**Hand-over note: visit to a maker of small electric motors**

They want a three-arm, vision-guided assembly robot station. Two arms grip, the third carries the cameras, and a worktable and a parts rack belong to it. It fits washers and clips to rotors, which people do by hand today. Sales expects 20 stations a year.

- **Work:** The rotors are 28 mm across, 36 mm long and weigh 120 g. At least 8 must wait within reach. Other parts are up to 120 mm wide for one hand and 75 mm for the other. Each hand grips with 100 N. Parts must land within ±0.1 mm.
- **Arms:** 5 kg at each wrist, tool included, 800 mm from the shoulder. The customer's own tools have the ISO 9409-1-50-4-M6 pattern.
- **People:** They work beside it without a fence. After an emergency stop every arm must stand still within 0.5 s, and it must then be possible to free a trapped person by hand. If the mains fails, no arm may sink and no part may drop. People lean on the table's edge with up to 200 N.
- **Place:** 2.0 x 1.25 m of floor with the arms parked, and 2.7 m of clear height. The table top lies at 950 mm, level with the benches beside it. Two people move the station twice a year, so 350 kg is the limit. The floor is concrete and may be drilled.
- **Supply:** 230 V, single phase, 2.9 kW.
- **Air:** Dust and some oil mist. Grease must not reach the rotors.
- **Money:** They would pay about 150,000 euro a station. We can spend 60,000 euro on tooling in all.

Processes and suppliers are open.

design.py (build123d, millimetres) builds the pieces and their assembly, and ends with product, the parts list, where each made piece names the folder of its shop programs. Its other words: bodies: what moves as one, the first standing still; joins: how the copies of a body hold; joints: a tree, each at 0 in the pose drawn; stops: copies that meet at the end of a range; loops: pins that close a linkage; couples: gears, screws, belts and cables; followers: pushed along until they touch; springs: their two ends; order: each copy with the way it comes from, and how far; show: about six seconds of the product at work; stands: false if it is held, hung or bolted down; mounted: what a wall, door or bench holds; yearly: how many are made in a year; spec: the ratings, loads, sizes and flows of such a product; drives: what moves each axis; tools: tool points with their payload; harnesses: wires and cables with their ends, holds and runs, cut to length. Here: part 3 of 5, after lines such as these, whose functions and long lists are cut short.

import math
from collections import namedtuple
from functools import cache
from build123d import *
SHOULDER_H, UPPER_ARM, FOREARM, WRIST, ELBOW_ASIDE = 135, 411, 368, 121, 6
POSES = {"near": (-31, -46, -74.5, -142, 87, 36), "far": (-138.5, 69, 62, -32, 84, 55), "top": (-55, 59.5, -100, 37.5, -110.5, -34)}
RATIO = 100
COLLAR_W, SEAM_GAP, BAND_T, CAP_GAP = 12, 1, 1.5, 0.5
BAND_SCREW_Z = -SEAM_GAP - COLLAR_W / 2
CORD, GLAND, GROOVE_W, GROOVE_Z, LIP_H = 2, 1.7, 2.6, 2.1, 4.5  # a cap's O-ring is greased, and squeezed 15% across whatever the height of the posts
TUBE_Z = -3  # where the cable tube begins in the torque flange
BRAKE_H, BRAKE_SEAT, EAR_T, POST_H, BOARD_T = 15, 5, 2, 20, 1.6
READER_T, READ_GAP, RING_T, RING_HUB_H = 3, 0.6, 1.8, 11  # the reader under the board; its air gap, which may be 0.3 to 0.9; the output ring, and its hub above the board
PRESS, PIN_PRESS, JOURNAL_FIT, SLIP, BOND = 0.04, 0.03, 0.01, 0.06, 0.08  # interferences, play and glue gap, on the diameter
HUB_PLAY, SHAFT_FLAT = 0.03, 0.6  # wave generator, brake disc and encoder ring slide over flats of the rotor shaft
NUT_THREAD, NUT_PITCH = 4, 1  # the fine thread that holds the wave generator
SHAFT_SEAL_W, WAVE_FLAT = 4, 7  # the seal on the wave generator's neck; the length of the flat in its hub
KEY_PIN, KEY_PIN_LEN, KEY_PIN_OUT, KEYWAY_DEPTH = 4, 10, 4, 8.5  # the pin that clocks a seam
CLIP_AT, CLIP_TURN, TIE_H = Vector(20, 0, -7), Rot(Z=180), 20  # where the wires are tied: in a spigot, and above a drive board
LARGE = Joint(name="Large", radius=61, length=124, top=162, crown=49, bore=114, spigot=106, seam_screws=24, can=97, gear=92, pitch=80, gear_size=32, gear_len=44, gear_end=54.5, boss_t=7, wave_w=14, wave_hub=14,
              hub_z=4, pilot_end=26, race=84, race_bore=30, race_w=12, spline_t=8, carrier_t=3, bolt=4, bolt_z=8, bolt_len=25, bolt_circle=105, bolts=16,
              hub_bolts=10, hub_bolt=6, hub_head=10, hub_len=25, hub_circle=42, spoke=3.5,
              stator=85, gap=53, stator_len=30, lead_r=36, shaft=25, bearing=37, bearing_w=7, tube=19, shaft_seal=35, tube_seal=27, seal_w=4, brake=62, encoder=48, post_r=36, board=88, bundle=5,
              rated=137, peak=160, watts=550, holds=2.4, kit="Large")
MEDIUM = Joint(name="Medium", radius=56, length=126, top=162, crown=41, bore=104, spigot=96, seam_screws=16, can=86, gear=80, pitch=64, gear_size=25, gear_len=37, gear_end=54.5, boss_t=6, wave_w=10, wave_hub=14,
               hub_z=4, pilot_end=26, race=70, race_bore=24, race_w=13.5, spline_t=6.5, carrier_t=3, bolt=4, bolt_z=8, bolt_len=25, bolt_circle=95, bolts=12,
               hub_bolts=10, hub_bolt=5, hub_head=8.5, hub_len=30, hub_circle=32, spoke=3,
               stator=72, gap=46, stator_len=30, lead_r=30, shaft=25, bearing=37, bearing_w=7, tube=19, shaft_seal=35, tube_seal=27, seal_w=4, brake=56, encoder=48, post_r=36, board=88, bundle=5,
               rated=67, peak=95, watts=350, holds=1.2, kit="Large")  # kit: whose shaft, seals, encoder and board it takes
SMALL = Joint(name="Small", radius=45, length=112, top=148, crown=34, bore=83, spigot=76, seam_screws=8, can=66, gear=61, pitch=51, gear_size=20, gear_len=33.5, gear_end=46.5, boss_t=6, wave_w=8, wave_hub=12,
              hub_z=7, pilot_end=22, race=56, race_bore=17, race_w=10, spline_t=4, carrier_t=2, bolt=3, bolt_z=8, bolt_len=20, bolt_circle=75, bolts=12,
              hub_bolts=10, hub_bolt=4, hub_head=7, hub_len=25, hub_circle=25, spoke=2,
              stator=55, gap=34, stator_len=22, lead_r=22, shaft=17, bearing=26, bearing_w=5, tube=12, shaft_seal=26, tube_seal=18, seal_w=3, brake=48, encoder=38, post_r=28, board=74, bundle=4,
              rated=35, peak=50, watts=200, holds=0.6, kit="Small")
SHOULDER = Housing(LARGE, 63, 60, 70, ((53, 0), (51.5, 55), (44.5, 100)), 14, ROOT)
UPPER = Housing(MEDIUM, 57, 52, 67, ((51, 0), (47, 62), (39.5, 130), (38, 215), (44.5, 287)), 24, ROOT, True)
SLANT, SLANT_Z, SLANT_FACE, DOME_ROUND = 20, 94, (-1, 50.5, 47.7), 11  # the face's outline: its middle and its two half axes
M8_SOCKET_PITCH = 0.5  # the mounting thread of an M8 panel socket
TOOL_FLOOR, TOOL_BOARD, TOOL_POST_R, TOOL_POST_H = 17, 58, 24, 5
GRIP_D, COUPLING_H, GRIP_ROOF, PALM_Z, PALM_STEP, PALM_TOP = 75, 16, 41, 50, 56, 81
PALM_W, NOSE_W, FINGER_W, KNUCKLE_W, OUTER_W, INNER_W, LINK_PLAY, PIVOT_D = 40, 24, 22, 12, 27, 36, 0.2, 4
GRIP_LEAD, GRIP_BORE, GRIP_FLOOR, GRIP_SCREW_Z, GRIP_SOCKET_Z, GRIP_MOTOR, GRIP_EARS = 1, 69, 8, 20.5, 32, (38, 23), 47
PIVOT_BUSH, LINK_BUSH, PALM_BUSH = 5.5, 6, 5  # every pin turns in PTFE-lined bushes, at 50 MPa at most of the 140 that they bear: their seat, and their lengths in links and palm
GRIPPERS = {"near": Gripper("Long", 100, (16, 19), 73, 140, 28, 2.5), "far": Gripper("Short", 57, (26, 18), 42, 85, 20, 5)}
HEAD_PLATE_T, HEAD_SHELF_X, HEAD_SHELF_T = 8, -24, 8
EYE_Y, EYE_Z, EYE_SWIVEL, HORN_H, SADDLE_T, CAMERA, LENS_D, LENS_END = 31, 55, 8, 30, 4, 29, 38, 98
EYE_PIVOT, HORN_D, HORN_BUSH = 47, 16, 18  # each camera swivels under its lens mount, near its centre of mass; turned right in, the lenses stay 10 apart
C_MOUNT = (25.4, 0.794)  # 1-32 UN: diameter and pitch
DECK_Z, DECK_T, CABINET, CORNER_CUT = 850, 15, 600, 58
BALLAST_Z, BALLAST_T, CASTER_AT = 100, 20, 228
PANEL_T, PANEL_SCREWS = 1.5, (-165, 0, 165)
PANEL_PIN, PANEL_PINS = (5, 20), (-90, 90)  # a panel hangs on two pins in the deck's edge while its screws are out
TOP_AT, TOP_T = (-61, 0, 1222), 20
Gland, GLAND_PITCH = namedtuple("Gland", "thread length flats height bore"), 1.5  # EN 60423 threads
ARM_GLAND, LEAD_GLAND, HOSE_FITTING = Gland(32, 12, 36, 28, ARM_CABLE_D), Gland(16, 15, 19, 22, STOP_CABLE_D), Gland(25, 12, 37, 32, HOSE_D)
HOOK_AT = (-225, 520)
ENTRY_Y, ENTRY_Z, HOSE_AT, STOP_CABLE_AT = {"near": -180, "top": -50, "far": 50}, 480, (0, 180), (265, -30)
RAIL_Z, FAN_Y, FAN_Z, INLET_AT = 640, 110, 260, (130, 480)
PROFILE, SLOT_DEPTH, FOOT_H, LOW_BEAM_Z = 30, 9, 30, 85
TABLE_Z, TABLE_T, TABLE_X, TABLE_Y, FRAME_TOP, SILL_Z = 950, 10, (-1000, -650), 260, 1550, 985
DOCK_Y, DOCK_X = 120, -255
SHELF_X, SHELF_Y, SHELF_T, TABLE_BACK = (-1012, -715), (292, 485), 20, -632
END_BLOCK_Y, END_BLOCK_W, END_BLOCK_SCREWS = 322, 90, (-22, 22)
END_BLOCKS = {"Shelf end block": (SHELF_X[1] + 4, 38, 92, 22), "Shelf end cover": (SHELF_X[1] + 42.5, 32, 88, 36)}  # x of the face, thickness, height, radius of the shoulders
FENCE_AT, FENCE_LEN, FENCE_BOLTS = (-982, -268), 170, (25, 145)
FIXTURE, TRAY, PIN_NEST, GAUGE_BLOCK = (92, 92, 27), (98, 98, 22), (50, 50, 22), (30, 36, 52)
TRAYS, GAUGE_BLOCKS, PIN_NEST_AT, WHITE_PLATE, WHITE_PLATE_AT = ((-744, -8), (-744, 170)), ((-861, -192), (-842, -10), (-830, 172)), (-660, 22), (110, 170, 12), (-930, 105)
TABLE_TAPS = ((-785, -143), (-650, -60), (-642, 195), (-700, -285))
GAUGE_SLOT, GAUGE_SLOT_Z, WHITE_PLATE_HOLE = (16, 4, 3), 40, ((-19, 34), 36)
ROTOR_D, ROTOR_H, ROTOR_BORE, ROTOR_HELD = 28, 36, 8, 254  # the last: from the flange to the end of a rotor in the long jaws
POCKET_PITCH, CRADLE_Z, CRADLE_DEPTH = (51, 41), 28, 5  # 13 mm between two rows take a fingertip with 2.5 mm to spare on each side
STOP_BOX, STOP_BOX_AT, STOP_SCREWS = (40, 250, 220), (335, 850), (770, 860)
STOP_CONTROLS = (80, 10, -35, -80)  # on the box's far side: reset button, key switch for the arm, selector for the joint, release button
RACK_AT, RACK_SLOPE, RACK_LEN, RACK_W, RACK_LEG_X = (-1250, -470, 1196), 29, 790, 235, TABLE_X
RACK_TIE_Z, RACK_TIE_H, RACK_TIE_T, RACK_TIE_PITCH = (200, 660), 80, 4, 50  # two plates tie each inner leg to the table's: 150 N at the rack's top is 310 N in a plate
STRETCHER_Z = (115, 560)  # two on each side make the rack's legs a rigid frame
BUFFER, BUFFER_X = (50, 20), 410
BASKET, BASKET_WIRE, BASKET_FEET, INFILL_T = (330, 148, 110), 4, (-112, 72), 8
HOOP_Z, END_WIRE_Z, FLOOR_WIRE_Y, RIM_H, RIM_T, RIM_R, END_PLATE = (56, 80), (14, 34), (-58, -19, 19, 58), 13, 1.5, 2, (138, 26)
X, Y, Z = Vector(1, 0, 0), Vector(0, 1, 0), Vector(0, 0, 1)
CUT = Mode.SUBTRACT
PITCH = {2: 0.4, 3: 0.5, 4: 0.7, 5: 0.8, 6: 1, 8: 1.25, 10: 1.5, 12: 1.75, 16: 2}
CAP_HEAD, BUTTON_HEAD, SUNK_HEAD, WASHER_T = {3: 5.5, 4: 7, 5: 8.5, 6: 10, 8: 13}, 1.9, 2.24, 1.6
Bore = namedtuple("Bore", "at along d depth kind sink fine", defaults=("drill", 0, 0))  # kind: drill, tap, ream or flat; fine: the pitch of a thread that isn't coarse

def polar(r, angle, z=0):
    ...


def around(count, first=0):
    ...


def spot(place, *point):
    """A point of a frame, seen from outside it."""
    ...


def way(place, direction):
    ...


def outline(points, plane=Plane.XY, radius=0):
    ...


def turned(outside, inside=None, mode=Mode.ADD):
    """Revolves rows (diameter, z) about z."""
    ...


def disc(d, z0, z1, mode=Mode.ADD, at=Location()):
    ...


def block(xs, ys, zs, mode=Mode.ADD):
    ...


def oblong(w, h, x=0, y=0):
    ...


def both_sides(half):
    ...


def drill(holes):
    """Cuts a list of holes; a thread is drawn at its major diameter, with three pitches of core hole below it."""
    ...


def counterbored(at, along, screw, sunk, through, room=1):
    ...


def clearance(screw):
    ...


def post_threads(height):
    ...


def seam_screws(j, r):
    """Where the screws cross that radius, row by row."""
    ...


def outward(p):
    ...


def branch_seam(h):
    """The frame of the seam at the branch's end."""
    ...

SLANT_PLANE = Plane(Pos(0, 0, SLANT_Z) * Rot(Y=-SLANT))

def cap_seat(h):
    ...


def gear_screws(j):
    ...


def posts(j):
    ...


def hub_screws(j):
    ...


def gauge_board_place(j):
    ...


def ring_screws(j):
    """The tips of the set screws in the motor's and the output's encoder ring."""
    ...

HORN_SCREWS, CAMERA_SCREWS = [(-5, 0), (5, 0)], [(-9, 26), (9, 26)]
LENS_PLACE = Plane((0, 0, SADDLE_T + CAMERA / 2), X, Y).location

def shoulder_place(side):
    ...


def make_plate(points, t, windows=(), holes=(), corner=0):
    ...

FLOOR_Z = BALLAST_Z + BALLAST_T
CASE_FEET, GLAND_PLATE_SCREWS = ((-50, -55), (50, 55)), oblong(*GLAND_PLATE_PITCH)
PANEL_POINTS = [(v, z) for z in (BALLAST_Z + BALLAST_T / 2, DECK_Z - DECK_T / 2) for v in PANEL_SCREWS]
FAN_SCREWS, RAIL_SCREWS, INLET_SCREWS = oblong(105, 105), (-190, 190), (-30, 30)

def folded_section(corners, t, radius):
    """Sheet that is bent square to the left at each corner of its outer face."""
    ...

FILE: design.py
def make_cable_hook():
    with BuildPart() as part:
        extrude(outline([(-9, 0), (9, 0), (9, 32), (45, 34), (45, 40), (-9, 42)], Plane.YZ, 2), 8, both=True)
        drill([Bore((0, 0, 0), Z, 5, 12)])
    return part.part


def make_weld_pin():
    d, length = PANEL_PIN
    with BuildPart() as part:
        turned([(d + 1.5, 0), (d + 1.5, 0.6), (d, 0.6), (d, length - 0.5), (d - 1, length)])
    return part.part


def make_panel(rear=False):
    with BuildPart() as part:
        with BuildSketch():
            with Locations((0, (DECK_Z + BALLAST_Z) / 2)):
                RectangleRounded(CABINET - 2 * CORNER_CUT, DECK_Z - BALLAST_Z, 2)
            with Locations(*PANEL_POINTS):
                Circle(3, mode=CUT)
            if rear:  # fans, outlet slots, rail, cable entries and mains inlet
                for y in (-FAN_Y, FAN_Y):
                    with Locations((y, FAN_Z)):
                        with GridLocations(10, 0, 9, 1):
                            SlotOverall(84, 6, rotation=90, mode=CUT)
                        with Locations(*FAN_SCREWS):
                            Circle(2.75, mode=CUT)
                with Locations((0, 770)), GridLocations(12, 0, 25, 1):
                    SlotOverall(60, 6, rotation=90, mode=CUT)
                with Locations(*((y, RAIL_Z) for y in RAIL_SCREWS), *((INLET_AT[0] + v, INLET_AT[1]) for v in INLET_SCREWS), HOOK_AT):
                    Circle(2.75, mode=CUT)
                with Locations(*((y, ENTRY_Z) for y in ENTRY_Y.values())):
                    Circle(ARM_GLAND.thread / 2 + 0.2, mode=CUT)
                with Locations(INLET_AT):
                    RectangleRounded(35, 57, 3, mode=CUT)
        extrude(amount=PANEL_T)
    return part.part


def make_caster():
    """Levelling caster, let down on its pad."""
    with BuildPart() as part:
        turned([(54, 0), (54, 12), (20, 14), (20, 40), (60, 40), (72, BALLAST_Z - 12), (72, BALLAST_Z), (12, BALLAST_Z), (12, BALLAST_Z + 18)])
        block((10, 62), (-17, 17), (26, 70))
        disc(50, -12, 12, at=Pos(54, 0, 32) * Rot(X=90))
    return part.part


def make_case(size):
    """A sheet-metal unit with louvres and two tapped feet."""
    with BuildPart() as part:
        extrude(outline(oblong(*size[:2]), radius=6), size[2])
        for z in range(40, 140, 20):
            block((-size[0] / 2, 2 - size[0] / 2), (-50, 50), (z, z + 8), CUT)
        drill([Bore((*p, 0), Z, 6, 16) for p in CASE_FEET])
    return part.part


# Units on the rear panel lie in its frame: z = 0 is its inner face, and they stand toward -z.
def make_din_rail():
    """EN 60715, 35 x 7.5, with two press nuts."""
    with BuildPart() as part:
        extrude(outline(both_sides([(13.5, 0), (13.5, -6.5), (17.5, -6.5), (17.5, -7.5), (12.5, -7.5), (12.5, -1)]), Plane.YZ), 200, both=True)
        for x in RAIL_SCREWS:
            disc(10, -6, 0, at=Pos(x, 0))
        drill([Bore((x, 0, 0), -Z, 5, 6) for x in RAIL_SCREWS])
    return part.part


def make_rail_unit(width):
    with BuildPart() as part:
        extrude(outline(both_sides([(45, -4), (45, -55), (22, -55), (22, -72)]), Plane.YZ), width / 2, both=True)
        extrude(outline(both_sides([(15, -4), (15, -6.5), (17.5, -6.5), (17.5, -7.5)]), Plane.YZ), width, both=True, mode=CUT)
    return part.part


def make_fan():
    with BuildPart() as part:
        extrude(outline(oblong(120, 120), radius=6), -38)
        turned([(112, -30), (112, 0)], [(45, -30), (45, 0)], CUT)
        for a in around(7):
            disc(30, -38, 0, CUT, Pos(polar(39, a)))
        drill([Bore((*p, 0), -Z, 5, 12) for p in FAN_SCREWS])
    return part.part


def make_mains_inlet():
    with BuildPart() as part:
        extrude(outline(oblong(76, 64), radius=4), -45)
        extrude(outline(oblong(34, 56), radius=3), 4)
        block((-14, 14), (-24, -4), (3, 4), CUT)
        block((-10, 10), (6, 20), (4, 7))
        drill([Bore((x, 0, 0), -Z, 5, 12) for x in INLET_SCREWS])
    return part.part


# ---------------------------------------------------------------- slotted profiles: along z; bolts are (y, z, the side of the head)
Profile = namedtuple("Profile", "length bolts tapped cells size reliefs", defaults=((), (0, 1), 1, PROFILE, ()))
TABLE_BEAM_Z, TABLE_SIDE_Z = TABLE_Z - TABLE_T - PROFILE / 2, TABLE_Z - TABLE_T - 1.5 * PROFILE
LOW_SIDE_Z = LOW_BEAM_Z + PROFILE
TABLE_DEEP, TABLE_WIDE = TABLE_X[1] - TABLE_X[0] - PROFILE, 2 * TABLE_Y - PROFILE
TOP_SCREWS_Y, IN_SLOTS = (-150, 100), 2 * SLOT_DEPTH - 0.4
BASKET_X = RACK_LEN - PROFILE - BASKET[0] / 2 - 1
RACK_PLACE = Pos(RACK_AT) * Rot(Y=RACK_SLOPE)  # x down the slope, z = 0 on top of the rails
RACK_BOLTS = [(x - spot(RACK_PLACE, 0, 0, -1.5 * PROFILE).X) / math.cos(math.radians(RACK_SLOPE)) for x in RACK_LEG_X]
RACK_BOLT_Z = [spot(RACK_PLACE, u, 0, -1.5 * PROFILE).Z for u in RACK_BOLTS]
RACK_LEG_Y, RUNNER_Y = RACK_W / 2 - PROFILE, 45
RACK_TIE_Y = (RACK_AT[1] + RACK_LEG_Y, -TABLE_Y)
RACK_TIE_SCREWS = oblong(RACK_TIE_Y[1] - RACK_TIE_Y[0], RACK_TIE_PITCH)
SHELF_LEN = SHELF_X[1] - SHELF_X[0]
SHELF_BOLTS = (60, SHELF_LEN - 60)


def leg(top, *bolts, reliefs=()):
    return Profile(top - FOOT_H, tuple((0, z - FOOT_H, side) for z, side in bolts), (0,), reliefs=tuple((0, z - FOOT_H, side) for z, side in reliefs))


def frame_post(out):
    return leg(FRAME_TOP, *((z, out) for z in (FRAME_TOP - PROFILE / 2, SILL_Z, TABLE_BEAM_Z, LOW_BEAM_Z)), (TABLE_SIDE_Z, -X), (LOW_SIDE_Z, -X), *((z, X) for z in STOP_SCREWS if out == Y))


def rack_leg(top, bolt_z):
    """It is counterbored from both sides for the stretchers, so that one piece serves left and right."""
    return leg(top, (LOW_BEAM_Z, Y), *((z, side) for side in (-X, X) for z in STRETCHER_Z), reliefs=[(bolt_z, Y)])


def rack_rail(out):
    return Profile(RACK_LEN, (*((y, u, out) for u in (PROFILE / 2, RACK_LEN - PROFILE / 2) for y in (-15, 15)), *((-15, u, out) for u in RACK_BOLTS)), (), 2)


PROFILES = {
    "Cabinet post": Profile(DECK_Z - DECK_T - FLOOR_Z, cells=2, size=40),
    "Near frame post": frame_post(-Y),
    "Far frame post": frame_post(Y),
    "Near table leg": leg(TABLE_Z - TABLE_T, (TABLE_BEAM_Z, -Y), (LOW_BEAM_Z, -Y), (TABLE_SIDE_Z, X), (LOW_SIDE_Z, X)),
    "Far table leg": leg(TABLE_Z - TABLE_T, (TABLE_BEAM_Z, Y), (LOW_BEAM_Z, Y), (TABLE_SIDE_Z, X), (LOW_SIDE_Z, X)),
    "Cross beam": Profile(TABLE_WIDE),
    "Table beam": Profile(TABLE_WIDE, tuple((0, TABLE_WIDE / 2 + y, Y) for y in TOP_SCREWS_Y)),
    "Docking beam": Profile(TABLE_WIDE, tuple((0, TABLE_WIDE / 2 + s * DOCK_Y, -X) for s in (-1, 1))),
    "Side beam": Profile(TABLE_DEEP),
    "Docking tie": Profile(DOCK_X - TABLE_X[1], ((0, DOCK_X - TABLE_X[1] - PROFILE / 2, -Y),), (0,)),
    "Shelf rail": Profile(SHELF_LEN, (*((0, u, Y) for u in SHELF_BOLTS), *((0, u, X) for u in (PROFILE / 2, SHELF_LEN - PROFILE / 2))), ()),
    "Shelf end": Profile(SHELF_Y[1] - SHELF_Y[0] - PROFILE),
    "Table rail": Profile(FENCE_LEN, tuple((0, u, Y) for u in FENCE_BOLTS), ()),
    "Near rack rail": rack_rail(-X),
    "Far rack rail": rack_rail(X),
    "Rack end": Profile(RACK_W - PROFILE, tuple((15, (RACK_W - PROFILE) / 2 + s * RUNNER_Y, -X) for s in (-1, 1)), cells=2),
    "Rack runner": Profile(RACK_LEN - 2 * PROFILE),
    "Tall rack leg": rack_leg(RACK_BOLT_Z[0] + 10, RACK_BOLT_Z[0]),
    "Short rack leg": rack_leg(RACK_BOLT_Z[1] + 8, RACK_BOLT_Z[1]),
    "Rack stretcher": Profile(RACK_LEG_X[1] - RACK_LEG_X[0] - PROFILE),
    "Rack brace": Profile(2 * RACK_LEG_Y - PROFILE),
}


def profile_cores(p):
    return [(k - (p.cells - 1) / 2) * p.size for k in range(p.cells)]


def profile_thread(p):
    return 8 if p.size == 40 else 6


def profile_section(p):
    half, depth, cores, points = p.size / 2, SLOT_DEPTH * p.size / PROFILE, profile_cores(p), []
    slot = [(-4.1, 0), (-4.1, 2.2), (-0.26 * p.size, 2.2), (-0.26 * p.size, depth / 2), (-4.1, depth)]
    for angle, middles in ((0, cores), (90, cores[-1:]), (180, cores[::-1]), (270, cores[:1])):
        out, along = polar(1, angle), polar(1, angle + 90)
        points += [Y * y + out * (half - v) + along * u for y in middles for u, v in both_sides(slot)] + [Y * middles[-1] + out * u + along * v for u, v in ((half, half - 1), (half - 1, half))]
    return [(round(q.X, 3), round(q.Y, 3)) for q in points]


def profile_hollows(p):
    return [oblong(p.size - 5, p.size / 3)] * (p.cells - 1)


def profile_holes(p):
    d = profile_thread(p)
    return [*(Bore((0, y, end * p.length), Z * (1 - 2 * end), d, 18, "tap") for end in p.tapped for y in profile_cores(p)),
            *(h for y, z, side in p.bolts for h in counterbored(Vector(0, y, z) + side * p.size / 2, -side, 6, SLOT_DEPTH, p.size) if h.kind == "flat" or side != X or (y, z, -X) not in p.bolts),
            *(Bore(Vector(0, y, z) + side * (p.size / 2 - SLOT_DEPTH), -side, clearance(6), 1.2) for y, z, side in p.reliefs)]


def make_profile(name):
    p = PROFILES[name]
    with BuildPart() as part:
        extrude(outline(profile_section(p)), p.length)
        for hollow in profile_hollows(p):
            extrude(outline(hollow), p.length, mode=CUT)
        for y in profile_cores(p):
            disc(profile_thread(p) - PITCH[profile_thread(p)], 0, p.length, CUT, Pos(0, y))
        drill(profile_holes(p))
    return part.part


def make_rack_tie():
    """Its screws go into slot nuts, so rack and table are levelled each on its own feet."""
    with BuildPart() as part:
        with BuildSketch():
            RectangleRounded(RACK_TIE_Y[1] - RACK_TIE_Y[0] + PROFILE, RACK_TIE_H, 5)
            with Locations(*RACK_TIE_SCREWS):
                Circle(3.5, mode=CUT)
        extrude(amount=RACK_TIE_T)
    return part.part


def make_slot_nut():
    """z = 0 is the profile's face; x runs along the slot."""
    with BuildPart() as part:
        extrude(outline(both_sides([(3.9, -0.5), (3.9, -2.2), (6.8, -2.2), (6.8, -4.5), (3.9, -8)]), Plane.YZ), 10, both=True)
        disc(6, -8, 0, CUT)
    return part.part


COVERS = {"Post": FRAME_TOP - SILL_Z + PROFILE / 2, **{name: PROFILES[profile].length for name, profile in (
    ("Beam", "Cross beam"), ("Shelf rail", "Shelf rail"), ("Shelf end", "Shelf end"), ("Table rail", "Table rail"), ("Rack rail", "Far rack rail"), ("Rack end", "Rack end"))}}


def make_slot_cover(name):
    """A strip that snaps into a slot on the +x side of a profile."""
    half = [(4.6, 0.4), (4.6, 0), (4.05, 0), (4.05, -2.2), (4.6, -2.2), (4.6, -2.4), (3.9, -2.9), (3.3, -2.9), (3.3, -0.4)]
    with BuildPart() as part:
        extrude(outline([(PROFILE / 2 + v, u) for u, v in both_sides(half[::-1])]), COVERS[name], dir=Z)
    return part.part


def make_buffer():
    with BuildPart() as part:
        turned([(6, -8), (6, 0), (BUFFER[0], 0), (BUFFER[0], BUFFER[1] - 2), (BUFFER[0] - 4, BUFFER[1])])
    return part.part


def make_earth_stud(welded=False):
    with BuildPart() as part:
        turned([(11, 0), (11, 1), (9, 1), (9, 5), (5, 5), (5, 16)])
        if not welded:
            disc(5, -8, 0)
    return part.part


def make_end_cap():
    with BuildPart() as part:
        extrude(outline(oblong(PROFILE - 0.2, PROFILE - 0.2), radius=2), 3)
        disc(5.1, -8, 0)
    return part.part


def make_levelling_foot():
    with BuildPart() as part:
        turned([(40, 0), (40, 6), (18, 14), (18, FOOT_H), (6, FOOT_H), (6, FOOT_H + 15)])
    return part.part

# ---------------------------------------------------------------- table top, nests, basket
def link_frames(arm):
    """The frames of the base and of the six links, as posed."""
    frames = [{"near": shoulder_place(-1), "far": shoulder_place(1), "top": Pos(TOP_AT)}[arm]]
    shifts = (Z * SHOULDER_H, Z * 0, Vector(0, ELBOW_ASIDE, UPPER_ARM), Z * 0, Z * FOREARM, Z * WRIST)
    for shift, axis, angle in zip(shifts, "ZYYZYZ", POSES[arm]):
        frames.append(frames[-1] * Pos(shift) * Rot(**{axis: angle}))
    return frames


FIXTURE_AT = tuple(round(v) for v in spot(link_frames("near")[6], 0, 0, 260))[:2]  # under the near gripper
NESTS = {"Fixture": (FIXTURE, [FIXTURE_AT]), "Tray": (TRAY, TRAYS), "Pin nest": (PIN_NEST, [PIN_NEST_AT]), "Gauge block": (GAUGE_BLOCK, GAUGE_BLOCKS), "White plate": (WHITE_PLATE, [WHITE_PLATE_AT])}
LOCATING_PINS = {"Side pin": (6, 6, 52), "Nest pin": (4, 4, 12)}  # shank, head, height
SIDE_PIN_AT = (38, -12)
NEST_PINS = {"Fixture": [(SIDE_PIN_AT, "Side pin")], "Pin nest": [(tuple(polar(ROTOR_D / 2 + 2.2, a))[:2], "Nest pin") for a in around(4)]}
NEST_PIN_SEAT = 18


def nest_screws(size):
    return oblong(size[0] - 14, size[1] - 14) if size == GAUGE_BLOCK else [(s * (size[0] / 2 - 8), -s * (size[1] / 2 - 8)) for s in (-1, 1)]


def nest_holes(name):
    size = NESTS[name][0]
    window = [Bore((*WHITE_PLATE_HOLE[0], size[2]), -Z, WHITE_PLATE_HOLE[1], size[2] + 0.5, "flat")] * (name == "White plate")
    return [*window, *(h for p in nest_screws(size) for h in counterbored((*p, size[2]), -Z, 4, 5, size[2])),
            *(Bore((*p, size[2]), -Z, LOCATING_PINS[pin][0] - PIN_PRESS, NEST_PIN_SEAT + 1, "ream") for p, pin in NEST_PINS.get(name, ()))]


def make_nest(name):
    size = NESTS[name][0]
    with BuildPart() as part:
        extrude(outline(oblong(*size[:2]), radius=6), size[2])
        drill(nest_holes(name))
        if name == "Gauge block":
            with BuildSketch(Plane.XZ.offset(size[1] / 2)), Locations((0, GAUGE_SLOT_Z)):
                SlotOverall(*GAUGE_SLOT[:2])
            extrude(amount=-GAUGE_SLOT[2], mode=CUT)
    return part.part


def make_locating_pin(name):
    shank, head, height = LOCATING_PINS[name]
    with BuildPart() as part:
        turned([(shank - 1, -NEST_PIN_SEAT), (shank, 0.5 - NEST_PIN_SEAT), (shank, 0)])
        turned([(head, 0), (head, height - head), (head / 2, height)])
    return part.part


TABLE_HOLES = [*(Bore((x + u, y + v, TABLE_T), -Z, 4, TABLE_T, "tap") for size, places in NESTS.values() for x, y in places for u, v in nest_screws(size)),
               *(Bore((x, y, TABLE_T), -Z, 6, TABLE_T, "tap") for x in TABLE_X for y in TOP_SCREWS_Y),
               *(Bore((SHELF_X[0] + u, y, TABLE_T), -Z, 6, TABLE_T, "tap") for u in SHELF_BOLTS for y in SHELF_Y),
               *(Bore((x + t / 2, END_BLOCK_Y + y, TABLE_T), -Z, clearance(6), TABLE_T) for x, t, _, _ in END_BLOCKS.values() for y in END_BLOCK_SCREWS),
               *(Bore((FENCE_AT[0] + u, FENCE_AT[1], TABLE_T), -Z, 6, TABLE_T, "tap") for u in FENCE_BOLTS), *(Bore((*p, TABLE_T), -Z, 4, TABLE_T, "tap") for p in TABLE_TAPS)]


def make_table_top():
    front, inner, back, post, far = TABLE_X[0] - PROFILE / 2, TABLE_X[0] + PROFILE / 2 + 1, TABLE_BACK, TABLE_WIDE / 2 - 1, SHELF_Y[1] + PROFILE / 2
    return make_plate([(inner, -305), (back, -305), (back, far), (inner, far), (inner, post), (front, post), (front, -post), (inner, -post)], TABLE_T, holes=TABLE_HOLES, corner=3)


def make_table_panel():
    """It sits in the slots, notched for the heads of the table top's screws."""
    corners = oblong(TABLE_WIDE + IN_SLOTS, TABLE_BEAM_Z - LOW_BEAM_Z - PROFILE + IN_SLOTS)
    notches = [(y + u, corners[2][1] - v) for y in TOP_SCREWS_Y[::-1] for u, v in ((8, 0), (8, 8), (-8, 8), (-8, 0))]
    return make_plate([*corners[:3], *notches, corners[3]], INFILL_T)


SHELF_OPENING = (SHELF_LEN - 2 * PROFILE, SHELF_Y[1] - SHELF_Y[0] - PROFILE)


def make_shelf_plate():
    """Its tongue sits in the slots of all four rails, and its top lies flush with theirs."""
    with BuildPart() as part:
        extrude(outline(oblong(*(v + IN_SLOTS for v in SHELF_OPENING))), INFILL_T)
        extrude(outline(oblong(*(v - 0.6 for v in SHELF_OPENING)), radius=1), SHELF_T - 1)
    return part.part


def end_block_holes(name):
    return [Bore((y, 0, END_BLOCKS[name][1] / 2), Y, 6, 18, "tap") for y in END_BLOCK_SCREWS]


def make_end_block(name):
    """Its y points up."""
    _, thickness, height, shoulder = END_BLOCKS[name]
    with BuildPart() as part:
        with BuildSketch() as face:
            Rectangle(END_BLOCK_W, height, align=(Align.CENTER, Align.MIN))
            fillet(face.vertices().group_by(Axis.Y)[-1], shoulder)
        extrude(amount=thickness)
        drill(end_block_holes(name))
    return part.part


BASKET_POCKETS = [(sum(BASKET_FEET) / 2 + x * POCKET_PITCH[0], y * POCKET_PITCH[1]) for x in (-1, 0, 1) for y in (-1, 0, 1)]
BASKET_SCREWS = [(x, s * RUNNER_Y) for x in BASKET_FEET for s in (-1, 1)]


def lying_rotor(p):
    """In the tray's frame. Its hub points up the slope, and its foot lies against the cradle's end."""
    return Plane((p[0] + ROTOR_H / 2, p[1], CRADLE_Z + ROTOR_D / 2), Y, -X).location


def make_basket_tray():
    """A plate of cradles on four legs."""
    top = CRADLE_Z + CRADLE_DEPTH
    with BuildPart() as part:
        extrude(outline(oblong(BASKET_FEET[1] - BASKET_FEET[0] + 20, 2 * RUNNER_Y + 22, sum(BASKET_FEET) / 2), Plane.XY.offset(CRADLE_Z - 3), 8), CRADLE_DEPTH + 3)
        for p in BASKET_SCREWS:
            disc(18, 0, top, at=Pos(p))
        for p in BASKET_POCKETS:
            disc(ROTOR_D + 0.4, 0, ROTOR_H - 3, CUT, Pos(0, 0, 0.2) * lying_rotor(p))
        drill([h for p in BASKET_SCREWS for h in counterbored((*p, top), -Z, 6, top - 7, top, 3)])
    return part.part


def make_stop_box():
    with BuildPart() as part:
        Box(*STOP_BOX, align=(Align.MAX, Align.CENTER, Align.CENTER))
        fillet(part.edges().filter_by(Axis.X), 8)
        with BuildSketch(Plane.YZ.offset(8 - STOP_BOX[0])):  # the seam of its door
            Rectangle(STOP_BOX[1] + 2, STOP_BOX[2] + 2)
            RectangleRounded(STOP_BOX[1] - 2, STOP_BOX[2] - 2, 7, mode=CUT)
        extrude(amount=1, mode=CUT)
        extrude(outline(oblong(155, 160, 30, -10), Plane.YZ.offset(-STOP_BOX[0]), 5), 2, dir=X, mode=CUT)
        reset, arm_key, joint_selector, release = (Plane((4 - STOP_BOX[0] / 2, STOP_BOX[1] / 2, z), Z, Y).location for z in STOP_CONTROLS)
        disc(22, 0, 4, at=reset)
        for switch, grip in ((arm_key, 2.5), (joint_selector, 7)):
            disc(28, 0, 8, at=switch)
            extrude(outline(oblong(22, grip), Plane(switch), 1), 24)
        disc(28, 0, 16, at=release)
        disc(23, 4, 16, CUT, release)  # the release button lies at the bottom of a guard ring
        drill([Bore((0, TABLE_Y - STOP_BOX_AT[0], z - STOP_BOX_AT[1]), -X, 6, 16) for z in STOP_SCREWS])
    return part.part


def make_stop_collar():
    return make_plate(oblong(50, 50), 8, corner=5)


def make_stop_button():
    with BuildPart() as part:
        turned([(20, 8), (20, 20), (32, 20), (32, 27), (22, 31)])
    return part.part


def make_rotor_blank():
    with BuildPart() as part:
        turned([(ROTOR_D, 0), (ROTOR_D, ROTOR_H - 4), (16, ROTOR_H - 4), (16, ROTOR_H)], [(ROTOR_BORE, 0), (ROTOR_BORE, ROTOR_H)])
        for a in around(6):
            disc(3, 0, ROTOR_H, CUT, Pos(polar(ROTOR_D / 2, a)))
    return part.part


def make_basket_foot():
    return make_plate(oblong(24, BASKET[1] - 20), BASKET_WIRE, holes=[Bore((0, s * RUNNER_Y, 0), Z, 7, BASKET_WIRE) for s in (-1, 1)], corner=4)


BEND_R = 8
HOOP = (BASKET[0] / 2 - BASKET_WIRE / 2, BASKET[1] / 2 - BASKET_WIRE / 2)
RIB_X = HOOP[0] - BEND_R
# Corners of the bent wires: the hoops lie outside the ribs.
WIRES = {"Basket hoop": [(0.5, -HOOP[1]), (HOOP[0], -HOOP[1]), HOOP, (-HOOP[0], HOOP[1]), (-HOOP[0], -HOOP[1]), (-0.5, -HOOP[1])],
         "Basket cross rib": both_sides([(HOOP[1] - BASKET_WIRE, BASKET[2] - 2), (HOOP[1] - BASKET_WIRE, 0)])}
RODS = {"Basket floor wire": 2 * (RIB_X + BASKET_WIRE), "Basket end wire": 2 * HOOP[1]}

RIM = tuple(v - BASKET_WIRE / 2 + RIM_T for v in HOOP)  # half its length and width


def make_basket_rim():
    """Half of the flat band round the top; the halves are butted and welded over the middle rib."""
    with BuildPart() as part:
        extrude(folded_section(both_sides([(-RIM[1], RIM[0]), (-RIM[1], 0)]), RIM_T, RIM_R), RIM_H / 2, both=True)
    return part.part


def make_basket_end_plate():
    return make_plate(oblong(*END_PLATE), RIM_T, holes=[Bore((s * END_PLATE[0] / 4, 0, 0), Z, 8, RIM_T) for s in (-1, 1)], corner=3)


def make_basket_rod(name):
    with BuildPart() as part:
        Cylinder(BASKET_WIRE / 2, RODS[name])
    return part.part


def make_basket_wire(name):
    with BuildPart() as part:
        with BuildLine() as path:
            FilletPolyline(*WIRES[name], radius=BEND_R)
        with BuildSketch(Plane(path.line @ 0, z_dir=path.line % 0)):
            Circle(BASKET_WIRE / 2)
        sweep(path=path.line)
    return part.part


# ================================================================ the parts list
BLUE, SILVER, BLACK, STEEL, ALU = "#454d68 paint", "#c6c8cc paint", "#1c1c20 paint", "steel", "aluminium 6061-T6"
PIECES, PLACES, BODIES, JOINS, JOINTS, STOPS, SPRINGS, FOLLOWERS, COUPLES, LOOPS, DRIVES, TOOLS, ORDER, HARNESSES = {}, {}, {"frame": []}, [], [], [], [], [], [], [], [], [], [], []


def made(names, material, finish, folder=None, **more):
    for name in names.split(", "):
        PIECES[name] = {"folder": folder or name.lower().replace(" ", "_"), "material": material, "finish": finish, **more}


def bought(name, what, finish=None, material=None, grams=None, threads=(), **more):
    facts = {"finish": finish, "material": material, "grams": grams, "threads": list(threads), **more}
    PIECES[name] = {"bought": what, **{key: value for key, value in facts.items() if value}}
    return name


def thread(d, start, along, length, male=False, pitch=None):
    return {"male": male, "d": d, "pitch": pitch or PITCH[d], "from": Vector(start), "to": Vector(start) + along * length}


made("Arm base", "aluminium A356", SILVER)  # the foundry hardens all castings to T6, which has no step of its own
made("Turret housing, Shoulder housing, Upper arm, Elbow housing, Forearm, Wrist housing", "aluminium A356", BLUE)
made("Turret cap, Shoulder cap, Upper arm cap, Wrist cap", "PA12", BLUE)
made("Large band, Medium band, Small band", "PA12", "#dcdde2 paint", flexible=True)
made("Blue band", "PA12", BLUE, "small_band", flexible=True)
made("Root band", "PA12", BLUE, flexible=True)
made("Light ring", "resin", "#fbfbf4 plastic")
made("Tool flange", ALU, "anodised aluminium")
made("Tool board, Gripper board, Gauge board", "FR4", "green plastic")
for size in (LARGE, MEDIUM, SMALL):
    n, weight = size.name, (size.pitch / 80) ** 2.5
    made(f"{n} torque flange", "alloy steel 42CrMo4", STEEL)
    made(f"{n} motor carrier, {n} bearing shield", ALU, "aluminium")
    gear, roller = f"strain wave gear set size {size.gear_size}, {RATIO}:1", f"crossed roller bearing {size.race_bore}x{size.bore}x{size.race_w}, sealed"
    motor, brake = f"frameless brushless motor {size.stator} mm, 48 V {size.watts} W", f"spring-applied brake 48 V {5 if size is SMALL else 7} W, {size.holds} N m"
    bought(f"{n} circular spline", gear, STEEL, STEEL, round(590 * weight, -1))
    bought(f"{n} flexspline", gear, STEEL, STEEL, round(130 * weight, -1), [thread(size.hub_bolt, (p.X, p.Y, size.boss_z), Z, size.boss_t) for p in hub_screws(size)])
    bought(f"{n} wave generator", gear, STEEL, STEEL, round(300 * weight, -1))
    bought(f"{n} roller bearing outer ring", roller, STEEL, STEEL, round(4 * size.race, -1))
    bought(f"{n} roller bearing inner ring", roller, STEEL, STEEL, round(480 * weight, -1))
    bought(f"{n} stator", motor, "copper", STEEL, round(size.watts, -1))
    bought(f"{n} rotor", motor, "blackened steel", STEEL, round(size.watts / 3, -1))
    bought(f"{n} brake", brake, "zinc steel", STEEL, round(0.06 * size.brake ** 2, -1))
    bought(f"{n} brake disc", brake, "blackened steel", STEEL, size.brake - 32)
    bought(f"{n} lip seal", f"rotary lip seal {size.bore - 4}x{size.bore}x3 NBR", "black rubber", "rubber NBR", 4)
    bought(f"{n} strain gauge ring", f"foil strain gauge full bridge, 1 kohm, eight grids on a {size.hub:g} mm flexible ring (torque sensor)", "#c98a2b plastic", "PET", 0.5)
    if size.kit == n:
        made(f"{n} rotor shaft", "alloy steel 42CrMo4", STEEL, threads=[thread(size.shaft_end, (0, 0, size.wave_z + 1), -Z, NUT_THREAD + 0.7, True, NUT_PITCH)])
        made(f"{n} shaft nut", "aluminium 7075-T6", "aluminium", threads=[thread(size.shaft_end, (0, 0, size.wave_z), -Z, NUT_THREAD, pitch=NUT_PITCH)])
        made(f"{n} cable tube", ALU, "anodised aluminium")
        made(f"{n} wire holder", "PA12", "white plastic")
        bought(f"{n} shaft seal", f"rotary shaft seal {size.shoulder}x{size.shaft_seal}x{SHAFT_SEAL_W} FKM", "black rubber", "rubber FKM", 2)
        bought(f"{n} tube seal", f"rotary shaft seal {size.tube}x{size.tube_seal}x{size.seal_w} FKM", "black rubber", "rubber FKM", 2)
        made(f"{n} drive board", "FR4", "green plastic")
        for ring in ("inner", "outer"):
            bought(f"{n} ball bearing {ring} ring", f"BEARING {6805 if size is LARGE else 6803}")
        bought(f"{n} wave spring", f"bearing preload wave spring {size.bearing} mm, {150 if size is LARGE else 80} N at 1 mm", STEEL, "spring steel", 1)
        encoder = f"inductive dual ring encoder {size.encoder} mm, absolute, 17 bit motor and 20 bit output ring, air gap 0.3 to 0.9, 3.3 V, SPI"
        bought(f"{n} encoder reader", encoder, "#20402c plastic", "FR4", 8 if size is LARGE else 5)
        bought(f"{n} motor encoder ring", encoder, "#3a3a3a plastic", ALU, 10 if size is LARGE else 7, [thread(3, ring_screws(size)[0] + X * (SHAFT_FLAT + 2.5), -X, 2.5)])
        bought(f"{n} output encoder ring", encoder, "#5a4636 plastic", ALU, 11 if size is LARGE else 7, [thread(3, ring_screws(size)[1] + X * 3, -X, 3)])
        bought(f"{n} grommet", f"cable grommet for a {size.tube_bore} mm bore", "black rubber", "rubber EPDM", 2)
made("Cap gasket", "foam", "black foam")
for shape in (SHOULDER, UPPER):
    bought(f"{shape.joint.name} O-ring", f"O-ring {int(cap_seat(shape) - 2 * GLAND - 1)}x{CORD} NBR 70", "black rubber", "rubber NBR")
bought("Sealing screw", "socket head sealing screw M3x8, with an O-ring under its head", "blackened steel", STEEL, None, [thread(3, (0, 0, 0), -Z, 8, True)])
bought("Set screw M3x3", "ISO4026 M3x3")
for height in (POST_H, POST_H - EAR_T, TOOL_POST_H):
    bought(f"Post {height} mm", f"hexagon spacer M3x{height}, male and female", "zinc steel", STEEL, None, [thread(3, (0, 0, 0), -Z, post_threads(height)[0], True), thread(3, (0, 0, height), -Z, post_threads(height)[1])])
bought("Wire clip", "bonded cable tie mount", "white plastic", "PA6", 1)
for name, gland, what in (("Arm cable gland", ARM_GLAND, "split cable gland M32x1.5 with strain relief, clamps 9 to 11 mm"), ("Lead gland", LEAD_GLAND, "cable gland M16x1.5 with long thread and strain relief, clamps 4 to 8 mm"),
                          ("Hose fitting", HOSE_FITTING, "conduit fitting M25x1.5, locks in the ribs of a 30 mm conduit")):
    bought(name, what, "black plastic", "PA6", None, [thread(gland.thread, (0, 0, 0), -Z, gland.length, True, GLAND_PITCH)])
bought("Gland nut", "lock nut M32x1.5 for a cable gland", "black plastic", "PA6-GF30", None, [thread(ARM_GLAND.thread, (0, 0, 0), Z, 7, pitch=GLAND_PITCH)])
bought("Blanking plug", "blanking plug M16x1.5", "black plastic", "PA6", None, [thread(LEAD_GLAND.thread, (0, 0, 0), -Z, 6, True, GLAND_PITCH)])
bought("LED ring", "addressable RGB LED ring, 5 V 2 W", "white plastic", "FR4", 6)
bought("Base socket", "M17 hybrid flange socket, 7 poles, 48 V 20 A and signals, with solder cups", "nickel", "brass C360", 40)
bought("M8 socket", "M8 panel socket, 8 pins, with leads, mounting thread M8x0.5", "#3c3c40 plastic", "brass C360", 6, [thread(8, (0, 0, 0), -Z, 6, True, M8_SOCKET_PITCH)])
made("Gripper coupling, Gripper body", ALU, BLACK)
made("Drive nut", "phosphor bronze", "bronze")
for kind in GRIPPERS.values():
    made(f"{kind.name} knuckle", "aluminium 7075-T6", "anodised aluminium")
    made(f"{kind.name} outer link, {kind.name} inner link, {kind.name} fingertip", ALU, "black anodised aluminium")
    made(f"{kind.name} finger pad", "rubber NBR", "black rubber")
made("Follower", "aluminium 7075-T6", "anodised aluminium")
made("Knee spring", "stainless spring steel 301", "stainless steel")
made("Ring foot", ALU, "anodised aluminium")
made("Claw", "PA12", "#3a3c44 paint")
made("Finger shoe", "PA12", "#b9c0cc paint")
GRIPPER_MOTOR = "flat DC gear motor {} x {}, 24 V 0.35 A, 0.2 N m at 240 rpm, 0.85 N m at 1.5 A for 1 s, with encoder and M6 lead screw".format(*GRIP_MOTOR)
bought("Gripper motor", GRIPPER_MOTOR, "zinc steel", STEEL, 150)
bought("Lead screw", GRIPPER_MOTOR, STEEL, STEEL, 18, [thread(6, (0, 0, PALM_TOP - 1), -Z, PALM_TOP - 1 - PALM_Z, True)])
for name, length in (("Link bush", LINK_BUSH), ("Palm bush", PALM_BUSH)):
    bought(name, f"plain bearing bush {PIVOT_D}x{PIVOT_BUSH}x{length}, PTFE lined", "bronze", "phosphor bronze")
bought("Thrust bearing", "needle thrust bearing AXK 0619 with two AS washers, 6.8 kN", STEEL, STEEL, 5)
made("Head plate, Head shelf, Camera saddle", ALU, BLACK)
made("Hood", "PA12", "#1f2552 paint")
made("Chin", "PA12", "#1d2038 paint")
made("Grille", "PA12", "#d9a45c paint")
SERVO = "bus servo 12 V, 0.5 N m, with absolute encoder"
bought("Swivel servo", SERVO, "black plastic", "PA6", 20)
bought("Servo horn", SERVO, "aluminium", ALU, 16, [thread(3, (*p, HEAD_SHELF_T + HORN_H), -Z, 7) for p in HORN_SCREWS])
bought("Horn bush", f"plain bearing bush {HORN_D}x{HORN_BUSH}x{HEAD_SHELF_T}, PTFE lined", "bronze", "phosphor bronze", 3)
bought("Camera", "machine vision camera 29 x 29 mm, C mount, 5 V 2 W", "#9a9ca2 paint", ALU, 65, [*(thread(3, (*p, SADDLE_T), Z, 5) for p in CAMERA_SCREWS), thread(C_MOUNT[0], spot(LENS_PLACE, 0, 0, 42), -Y, 4, pitch=C_MOUNT[1])])
bought("Lens", "C mount lens 16 mm with liquid focus and built-in driver, 5 V, I2C; set screws clock its barrel", "black plastic", ALU, 90, [thread(C_MOUNT[0], (0, 0, 42), -Z, 3.5, True, C_MOUNT[1])])
bought("Camera hub", "camera interface, 24 V 25 W, with a gigabit link for each of two cameras, two lens and two servo ports", "black plastic", ALU, 60)
made("Hose holder", "PA12", BLACK)
bought("M12 socket", "M12 panel socket, 8 pins, X-coded, with four twisted pairs, mounting thread M12x1", "nickel", "brass C360", 12, [thread(12, (0, 0, 0), -Z, 8, True, 1)])
bought("M12 supply socket", "M12 panel socket, 4 pins, A-coded, with leads, mounting thread M12x1", "nickel", "brass C360", 12, [thread(12, (0, 0, 0), -Z, 8, True, 1)])
bought("Socket nut", "lock nut M12x1 for a panel socket", "nickel", "brass C360", None, [thread(12, (0, 0, 0), Z, 3, pitch=1)])
bought("Nut M4", "ISO4032 M4")
made("Truss web, Truss rib, Truss spine, Truss stay, Top plate, Deck", ALU, "#77787a paint")
made("Shoulder plate", ALU, "#9b9c9f paint")
made("Ballast plate", "mild steel S235", BLACK)
made("Floor bracket", "mild steel S235", "zinc steel")
made("Gland plate", ALU, BLACK)
made("Panel, Rear panel", "steel DC01", "#1b1b22 paint")
made(", ".join(PROFILES), "aluminium 6063-T6", "anodised aluminium")
made("Rack tie", ALU, "anodised aluminium")
made("Table top", ALU, "#8b8a88 paint")
made("Table panel", "acrylic", "#3a3b4a plastic")
made("Shelf plate, Shelf end block, Tray, Pin nest, Gauge block, White plate", "acetal (POM)", "white plastic")
made("Basket tray", "PA12", BLACK)
made("Shelf end cover, Fixture", "acetal (POM)", "black plastic")
made(", ".join([*WIRES, *RODS, "Basket foot", "Basket rim", "Basket end plate"]), "stainless steel 304", "stainless steel")
bought("Caster", "levelling caster, 250 kg, M12 stem", "#d8d4c8 paint", ALU, 900, [thread(12, (0, 0, BALLAST_Z), Z, 18, True)])
bought("Levelling foot", "levelling foot 40 mm, M6", "black plastic", "PA6", 30, [thread(6, (0, 0, FOOT_H), Z, 15, True)])
bought("Arm controller", "robot arm controller, 230 V in, 48 V 15 A out (30 A for 2 s), with electronic fuses, braking shunt, safety contacts for drives, gate drivers and brakes, tool port, two-channel stop input and three isolated release inputs",
       "#4a4c50 paint", STEEL, 13000, [thread(6, (*p, 0), Z, 16) for p in CASE_FEET])
bought("Vision computer", "industrial computer with graphics card, two camera ports and a fused 24 V 1.5 A output, 230 V 450 W", BLACK, STEEL, 9000, [thread(6, (*p, 0), Z, 16) for p in CASE_FEET])
bought("Mounting rail", "top hat rail 35 x 7.5 x 400 with M5 press nuts", "zinc steel", STEEL, None, [thread(5, (x, 0, 0), -Z, 6) for x in RAIL_SCREWS])
bought("Filter fan", "filter fan 120 mm, 24 V 5 W", "black plastic", "PBT-GF30", 250, [thread(5, (*p, 0), -Z, 12) for p in FAN_SCREWS])
bought("Mains inlet", "C20 mains inlet with lockable two-pole switch, 13 A breaker and filter, 230 V", "black plastic", STEEL, 250, [thread(5, (x, 0, 0), -Z, 12) for x in INLET_SCREWS])
RAIL_UNITS = {"Breaker block": (110, 108, "mains distribution block with five 6 A circuit breakers, 230 V", "#d9d9d4 plastic", 700), "Power supply": (10, 50, "rail power supply 230 V to 24 V 5 A", "aluminium", 600),
              "Safety relay": (-60, 45, "two-channel safety relay 24 V, six safety contacts, manual reset, feed-through terminals", "#e8c51c plastic", 300), "Ethernet switch": (-135, 80, "rail Ethernet switch, five ports, 24 V", "#2f4f7f plastic", 300)}
for name, (_, _, what, colour, grams) in RAIL_UNITS.items():
    bought(name, what + ", with rail clip", colour, "PC V0", grams)
STOP = "control box with two-channel emergency stop button, reset button, and brake release by key switch (off and three arms), coded six-way joint selector and guarded hold-to-run button"
bought("Stop box", STOP, "#d5d3c8 paint", "ABS", 900, [thread(6, (0, TABLE_Y - STOP_BOX_AT[0], z - STOP_BOX_AT[1]), -X, 16) for z in STOP_SCREWS])
bought("Stop collar", STOP, "#efc41e plastic", "ABS", 20)
bought("Stop button", STOP, "#cf2a20 plastic", "ABS", 20)
bought("Slot nut", "slot nut M6 for an 8 mm slot", "zinc steel", STEEL, None, [thread(6, (0, 0, -0.5), -Z, 7.5)])
for d in (6, 8):
    bought(f"Washer M{d}", f"ISO7089 M{d}")
bought("Weld stud", "earth weld stud M5 with lock washer and nut", "copper", "mild steel S235")
bought("Weld pin", "flanged weld pin {} x {}".format(*PANEL_PIN), "copper", "mild steel S235")
bought("Buffer", "rubber buffer {} x {} with M6 stud".format(*BUFFER), "black rubber", "rubber NR", 60, [thread(6, (0, 0, 0), -Z, 8, True)])
for name, length in COVERS.items():
    bought(f"{name} slot cover", f"cover strip for an 8 mm slot, cut to {length:g} mm", "black plastic", "PP", flexible=True)
for name, (shank, head, height) in LOCATING_PINS.items():
    bought(name, f"locating pin {head:g} x {height} with tapered tip and knurled {shank} mm shank for plastics", STEEL, STEEL)
bought("Cable hook", "cable hook with M5 insert", "black plastic", "PA6", None, [thread(5, (0, 0, 0), Z, 12)])
bought("Earth stud", "earth stud M5 with serrated lock washer and nut", "brass", "brass C360", None, [thread(5, (0, 0, 0), -Z, 8, True)])
bought("Square end cap", "profile end cap 30 x 30", "black plastic", "PA6")
bought("Rotor blank", "turned work piece that the station handles", "zinc steel", STEEL, 120, prop=True)


# ================================================================ placing, and the order of assembly
# Screws and shaft nuts in arms, tools and truss take medium threadlocker; spigots, arm feet and base sockets a film of flange sealant;
# gears, seals and O-rings take grease, and the grippers' screws, nuts and knobs a dry film. None of these is drawn
def put(piece, body, place):
    PLACES.setdefault(piece, []).append(place)
    name = f"{piece}-{len(PLACES[piece])}"
    BODIES.setdefault(body, []).append(name)
    return name


class Bench:
    """Places copies on a body, in one frame, and notes each step in a list of the order."""

    def __init__(self, body, frame=Location(), steps=ORDER):
        self.body, self.frame, self.steps = body, frame, steps

    def on(self, body=None, frame=Location()):
        return Bench(body or self.body, self.frame * frame, self.steps)

    def aside(self):
        return Bench(self.body, self.frame, [])

    def step(self, names, side, travel):
        self.steps.append({"put": names, "from": way(self.frame, side), "travel": travel})

    def fit(self, piece, side=Z, travel=40, at=Location(), join=None):
        name = put(piece, self.body, self.frame * at)
        self.step([name], side, travel)
        if join:
            JOINS.append([name, *join])
        return name

    def unit(self, parts, side=Z, travel=40):
        """The parts of one bought unit, as (piece, body, frame), go in together."""
        names = [put(*part) for part in parts]
        self.step(names, side, travel)
        return names

    def take(self, group, name, side, travel):
        self.steps.append({"group": name, "steps": group.steps})
        self.step(["@" + name], side, travel)

    def screw(self, standard, d, length, points, side=Z, sunk=0):
        kind = {"ISO4762": "Cap", "ISO7380": "Button", "ISO10642": "Countersunk"}[standard]
        piece = bought(f"{kind} screw M{d}x{length}", f"{standard} M{d}x{length}")
        names = [put(piece, self.body, self.frame * Plane(p, z_dir=side).location) for p in points]
        self.step(names, side, length + sunk + 2)
        return names

    def slot_nuts(self, points, face, along, travel):
        self.unit([("Slot nut", self.body, self.frame * Plane(p, along, face).location) for p in points], along, travel)

    def washers(self, points, travel, d=6):
        self.unit([(f"Washer M{d}", self.body, self.frame * Pos(p)) for p in points], Z, travel)
        return [Vector(p) + Z * WASHER_T for p in points]

    def dowel(self, d, length, at, side, *holders):
        name = self.fit(bought(f"Dowel {d}x{length}", f"ISO2338 {d}x{length}"), side, length + 2, Plane(at, z_dir=side).location)
        JOINS.extend([name, holder, "press"] for holder in holders)
        return name

    def bushes(self, piece, length, points, width, holder):
        """A bush in each end of the holes through a piece of that width, flush with its faces."""
        for side in (Z, -Z):
            names = self.unit([(piece, self.body, self.frame * Plane(Vector(p) + side * (width / 2 - length), z_dir=side).location) for p in points], side, length + 2)
            JOINS.extend([name, holder, "press"] for name in names)

    def key(self, j, spigot):
        self.dowel(KEY_PIN, KEY_PIN_LEN, (j.spigot / 2 + KEY_PIN_OUT - KEY_PIN_LEN, 0, BAND_SCREW_Z), X, spigot)

    def set_screw(self, tip):
        self.fit("Set screw M3x3", X, 6, Plane(tip + X * 3, z_dir=X).location)

    def seam(self, j, band, foot=Vector()):
        """foot: the way to the arm's foot, if that is close. The screws that face it are brought in from the side."""
        for p in seam_screws(j, j.collar / 2 - 0.3):
            names, out = self.screw("ISO10642", 4, 12, [p], outward(p)), way(self.frame, outward(p))
            if out.dot(foot) > 0.95:
                self.steps[-1] = {"put": names, "path": [out * self.steps[-1]["travel"], (out - foot * out.dot(foot)).normalized() * j.collar, foot * -300]}
        self.steps.append({"put": [put(band, self.body, self.frame)], "in_place": "opened"})
        return self.screw("ISO7380", 3, 6, [(0, j.collar / 2 + BAND_T, BAND_SCREW_Z)], Y)[0]

    def hinge(self, name, moves, at=(0, 0, 0), axis=Z, kind="hinge", **more):
        JOINTS.append({"name": name, "type": kind, "on": self.body, "moves": moves, "at": spot(self.frame, at), "axis": way(self.frame, axis), **more})


def build_joint(name, h, piece, body, frame, output_body, seam, sense):
    """Builds one joint aside. frame lies on its housing and seam on what it drives; sense is 1 if a positive joint angle turns the housing about its frame's +z, as seen from what it drives, and -1 if about -z.
    Gear, brake and encoder are held by screws and one nut, so the joint comes apart in the reverse order."""
    j, n, kit, rotor = h.joint, h.joint.name, h.joint.kit, name + " rotor"
    case = Bench(body, frame, [])
    out, deep = Bench(output_body, seam, case.steps), j.board_z
    c = {"frame": frame, "seam": seam, "joint": j, "shape": h, "bench": case, "housing": case.fit(piece)}

    if h.male:
        case.on(frame=branch_seam(h)).key(h.seam, c["housing"])
        c["clip"] = case.on(frame=branch_seam(h)).fit("Wire clip", -Z, 35, CLIP_TURN, (c["housing"], "glue"))
    motor = case.aside()
    spin = motor.on(rotor)
    carrier = motor.fit(f"{n} motor carrier")
    c["stator"] = motor.fit(f"{n} stator", -Z, deep, join=(carrier, "glue"))
    shaft_set = spin.aside()
    shaft = shaft_set.fit(f"{kit} rotor shaft")
    magnets = shaft_set.fit(f"{n} rotor", -Z, 60, join=(shaft, "glue"))
    for z, side in ((j.front_bearing, -Z), (j.rear_bearing, Z)):
        rings = shaft_set.unit([(f"{kit} ball bearing inner ring", rotor, frame * Pos(0, 0, z)), (f"{kit} ball bearing outer ring", body, frame * Pos(0, 0, z))], side, 40)
        JOINS.append([rings[0], shaft, "press"])
    motor.take(shaft_set, rotor + " set", -Z, deep)
    motor.fit(f"{kit} wave spring", -Z, 50)
    shield_set = motor.aside()
    shield = shield_set.fit(f"{n} bearing shield", join=(carrier, "press"))
    shield_set.fit(f"{kit} shaft seal", -Z, 10, Pos(0, 0, j.seal_z), (shield, "press"))
    motor.take(shield_set, name + " shield", -Z, 50)
    wave = spin.fit(f"{n} wave generator", -Z)
    nut_set = spin.aside()
    nut = nut_set.fit(f"{kit} shaft nut")
    nut_set.fit(f"{kit} tube seal", -Z, 10, Pos(0, 0, j.nut_z), (nut, "press"))
    spin.take(nut_set, name + " nut", -Z, 30)
    c["brake"], _ = motor.unit([(f"{n} brake", body, frame), (f"{n} brake disc", rotor, frame)])
    motor.unit([(f"Post {POST_H} mm", body, frame * Pos(p + Z * (j.carrier_end + EAR_T))) for p in posts(j)])
    spin.fit(f"{kit} motor encoder ring")
    spin.set_screw(ring_screws(j)[0])
    case.take(motor, name + " motor", -Z, deep + 5)

    spline, cup = case.unit([(f"{n} circular spline", body, frame), (f"{n} flexspline", output_body, seam)], -Z, 60)
    case.unit([(f"{n} roller bearing outer ring", body, frame), (f"{n} roller bearing inner ring", output_body, seam)], -Z)
    case.screw("ISO4762", j.bolt, j.bolt_len, [p + Z * j.bolt_z for p in gear_screws(j)], -Z)
    case.fit(f"{n} lip seal", -Z, 10, join=(c["housing"], "press"))
    flange_set = out.aside()
    c["flange"] = flange_set.fit(f"{n} torque flange")
    flange_set.key(j, c["flange"])
    tube = flange_set.fit(f"{kit} cable tube", Z, 35, join=(c["flange"], "press"))
    JOINS.append([tube, c["flange"], "glue"])
    bridge = flange_set.fit(f"{n} strain gauge ring", -Z, 20, join=(c["flange"], "glue"))
    c["gauge"] = flange_set.fit("Gauge board", -Z, 20, gauge_board_place(j), (bridge, "glue"))
    c["grommet"] = flange_set.fit(f"{kit} grommet", -Z, 20, Plane((0, 0, TUBE_Z), z_dir=-Z).location, (tube, "press"))
    out.take(flange_set, name + " output", -Z, deep + RING_HUB_H + 5)
    out.screw("ISO4762", j.hub_bolt, j.hub_len, hub_screws(j), -Z)

    c["ring"] = out.fit(f"{kit} output encoder ring")
    out.set_screw(ring_screws(j)[1])
    board_set = case.aside()
    c["board"] = board_set.fit(f"{kit} drive board", at=Pos(0, 0, j.board_z))
    board_set.fit(f"{kit} encoder reader", -Z, 10, join=(c["board"], "solder"))
    case.take(board_set, name + " board", Z, 40)
    top = Z * (j.board_z + BOARD_T)
    c["holder"] = case.fit(f"{kit} wire holder", at=Pos(top))
    c["posts"] = case.unit([(f"Post {POST_H - foot} mm", body, frame * Pos(p + top + Z * foot)) for p, foot in zip(posts(j), (EAR_T, 0, 0))])

    case.hinge(rotor, rotor, (0, 0, j.stator_z), Z * -sense)
    COUPLES.append({"follows": rotor, "drive": name, "ratio": -RATIO, "between": [wave, cup], "unit": True})
    c["motor"] = [c["stator"], magnets]
    return c


def close_joint(c, cap):
    j, bench = c["joint"], Bench(c["bench"].body, c["frame"])
    lid = bench.aside()
    name = lid.fit(cap)
    if j is SMALL:
        lid.fit("Cap gasket", -Z, 10, SLANT_PLANE.location * Pos(SLANT_FACE[0], 0), (name, "glue"))
    else:
        lid.steps.append({"put": [put(f"{j.name} O-ring", lid.body, lid.frame * Pos(0, 0, j.length - GROOVE_Z))], "in_place": "opened"})  # stretched over the lip
    if cap == "Turret cap":
        c["lamp"] = lid.fit("LED ring", join=(name, "glue"))
        lid.fit("Light ring", join=(name, "glue"))
    bench.take(lid, name + " with seal", Z, 70 if j is SMALL else 50)
    bench.unit([("Sealing screw", bench.body, bench.frame * Pos(p + Z * (j.post_end + 2))) for p in posts(j)], Z, j.top - j.post_end + 10)


def fit_small_board(bench, piece, floor, height):
    """A round board on two posts; the frame's z rises from the floor."""
    feet = [polar(TOOL_POST_R, a, floor) for a in (90, 270)]
    bench.unit([(f"Post {height} mm", bench.body, bench.frame * Pos(p)) for p in feet], Z, 50)
    board = bench.fit(piece, Z, 50, Pos(0, 0, floor + height))
    bench.screw("ISO7380", 3, 5, [p + Z * (height + BOARD_T) for p in feet])
    return board
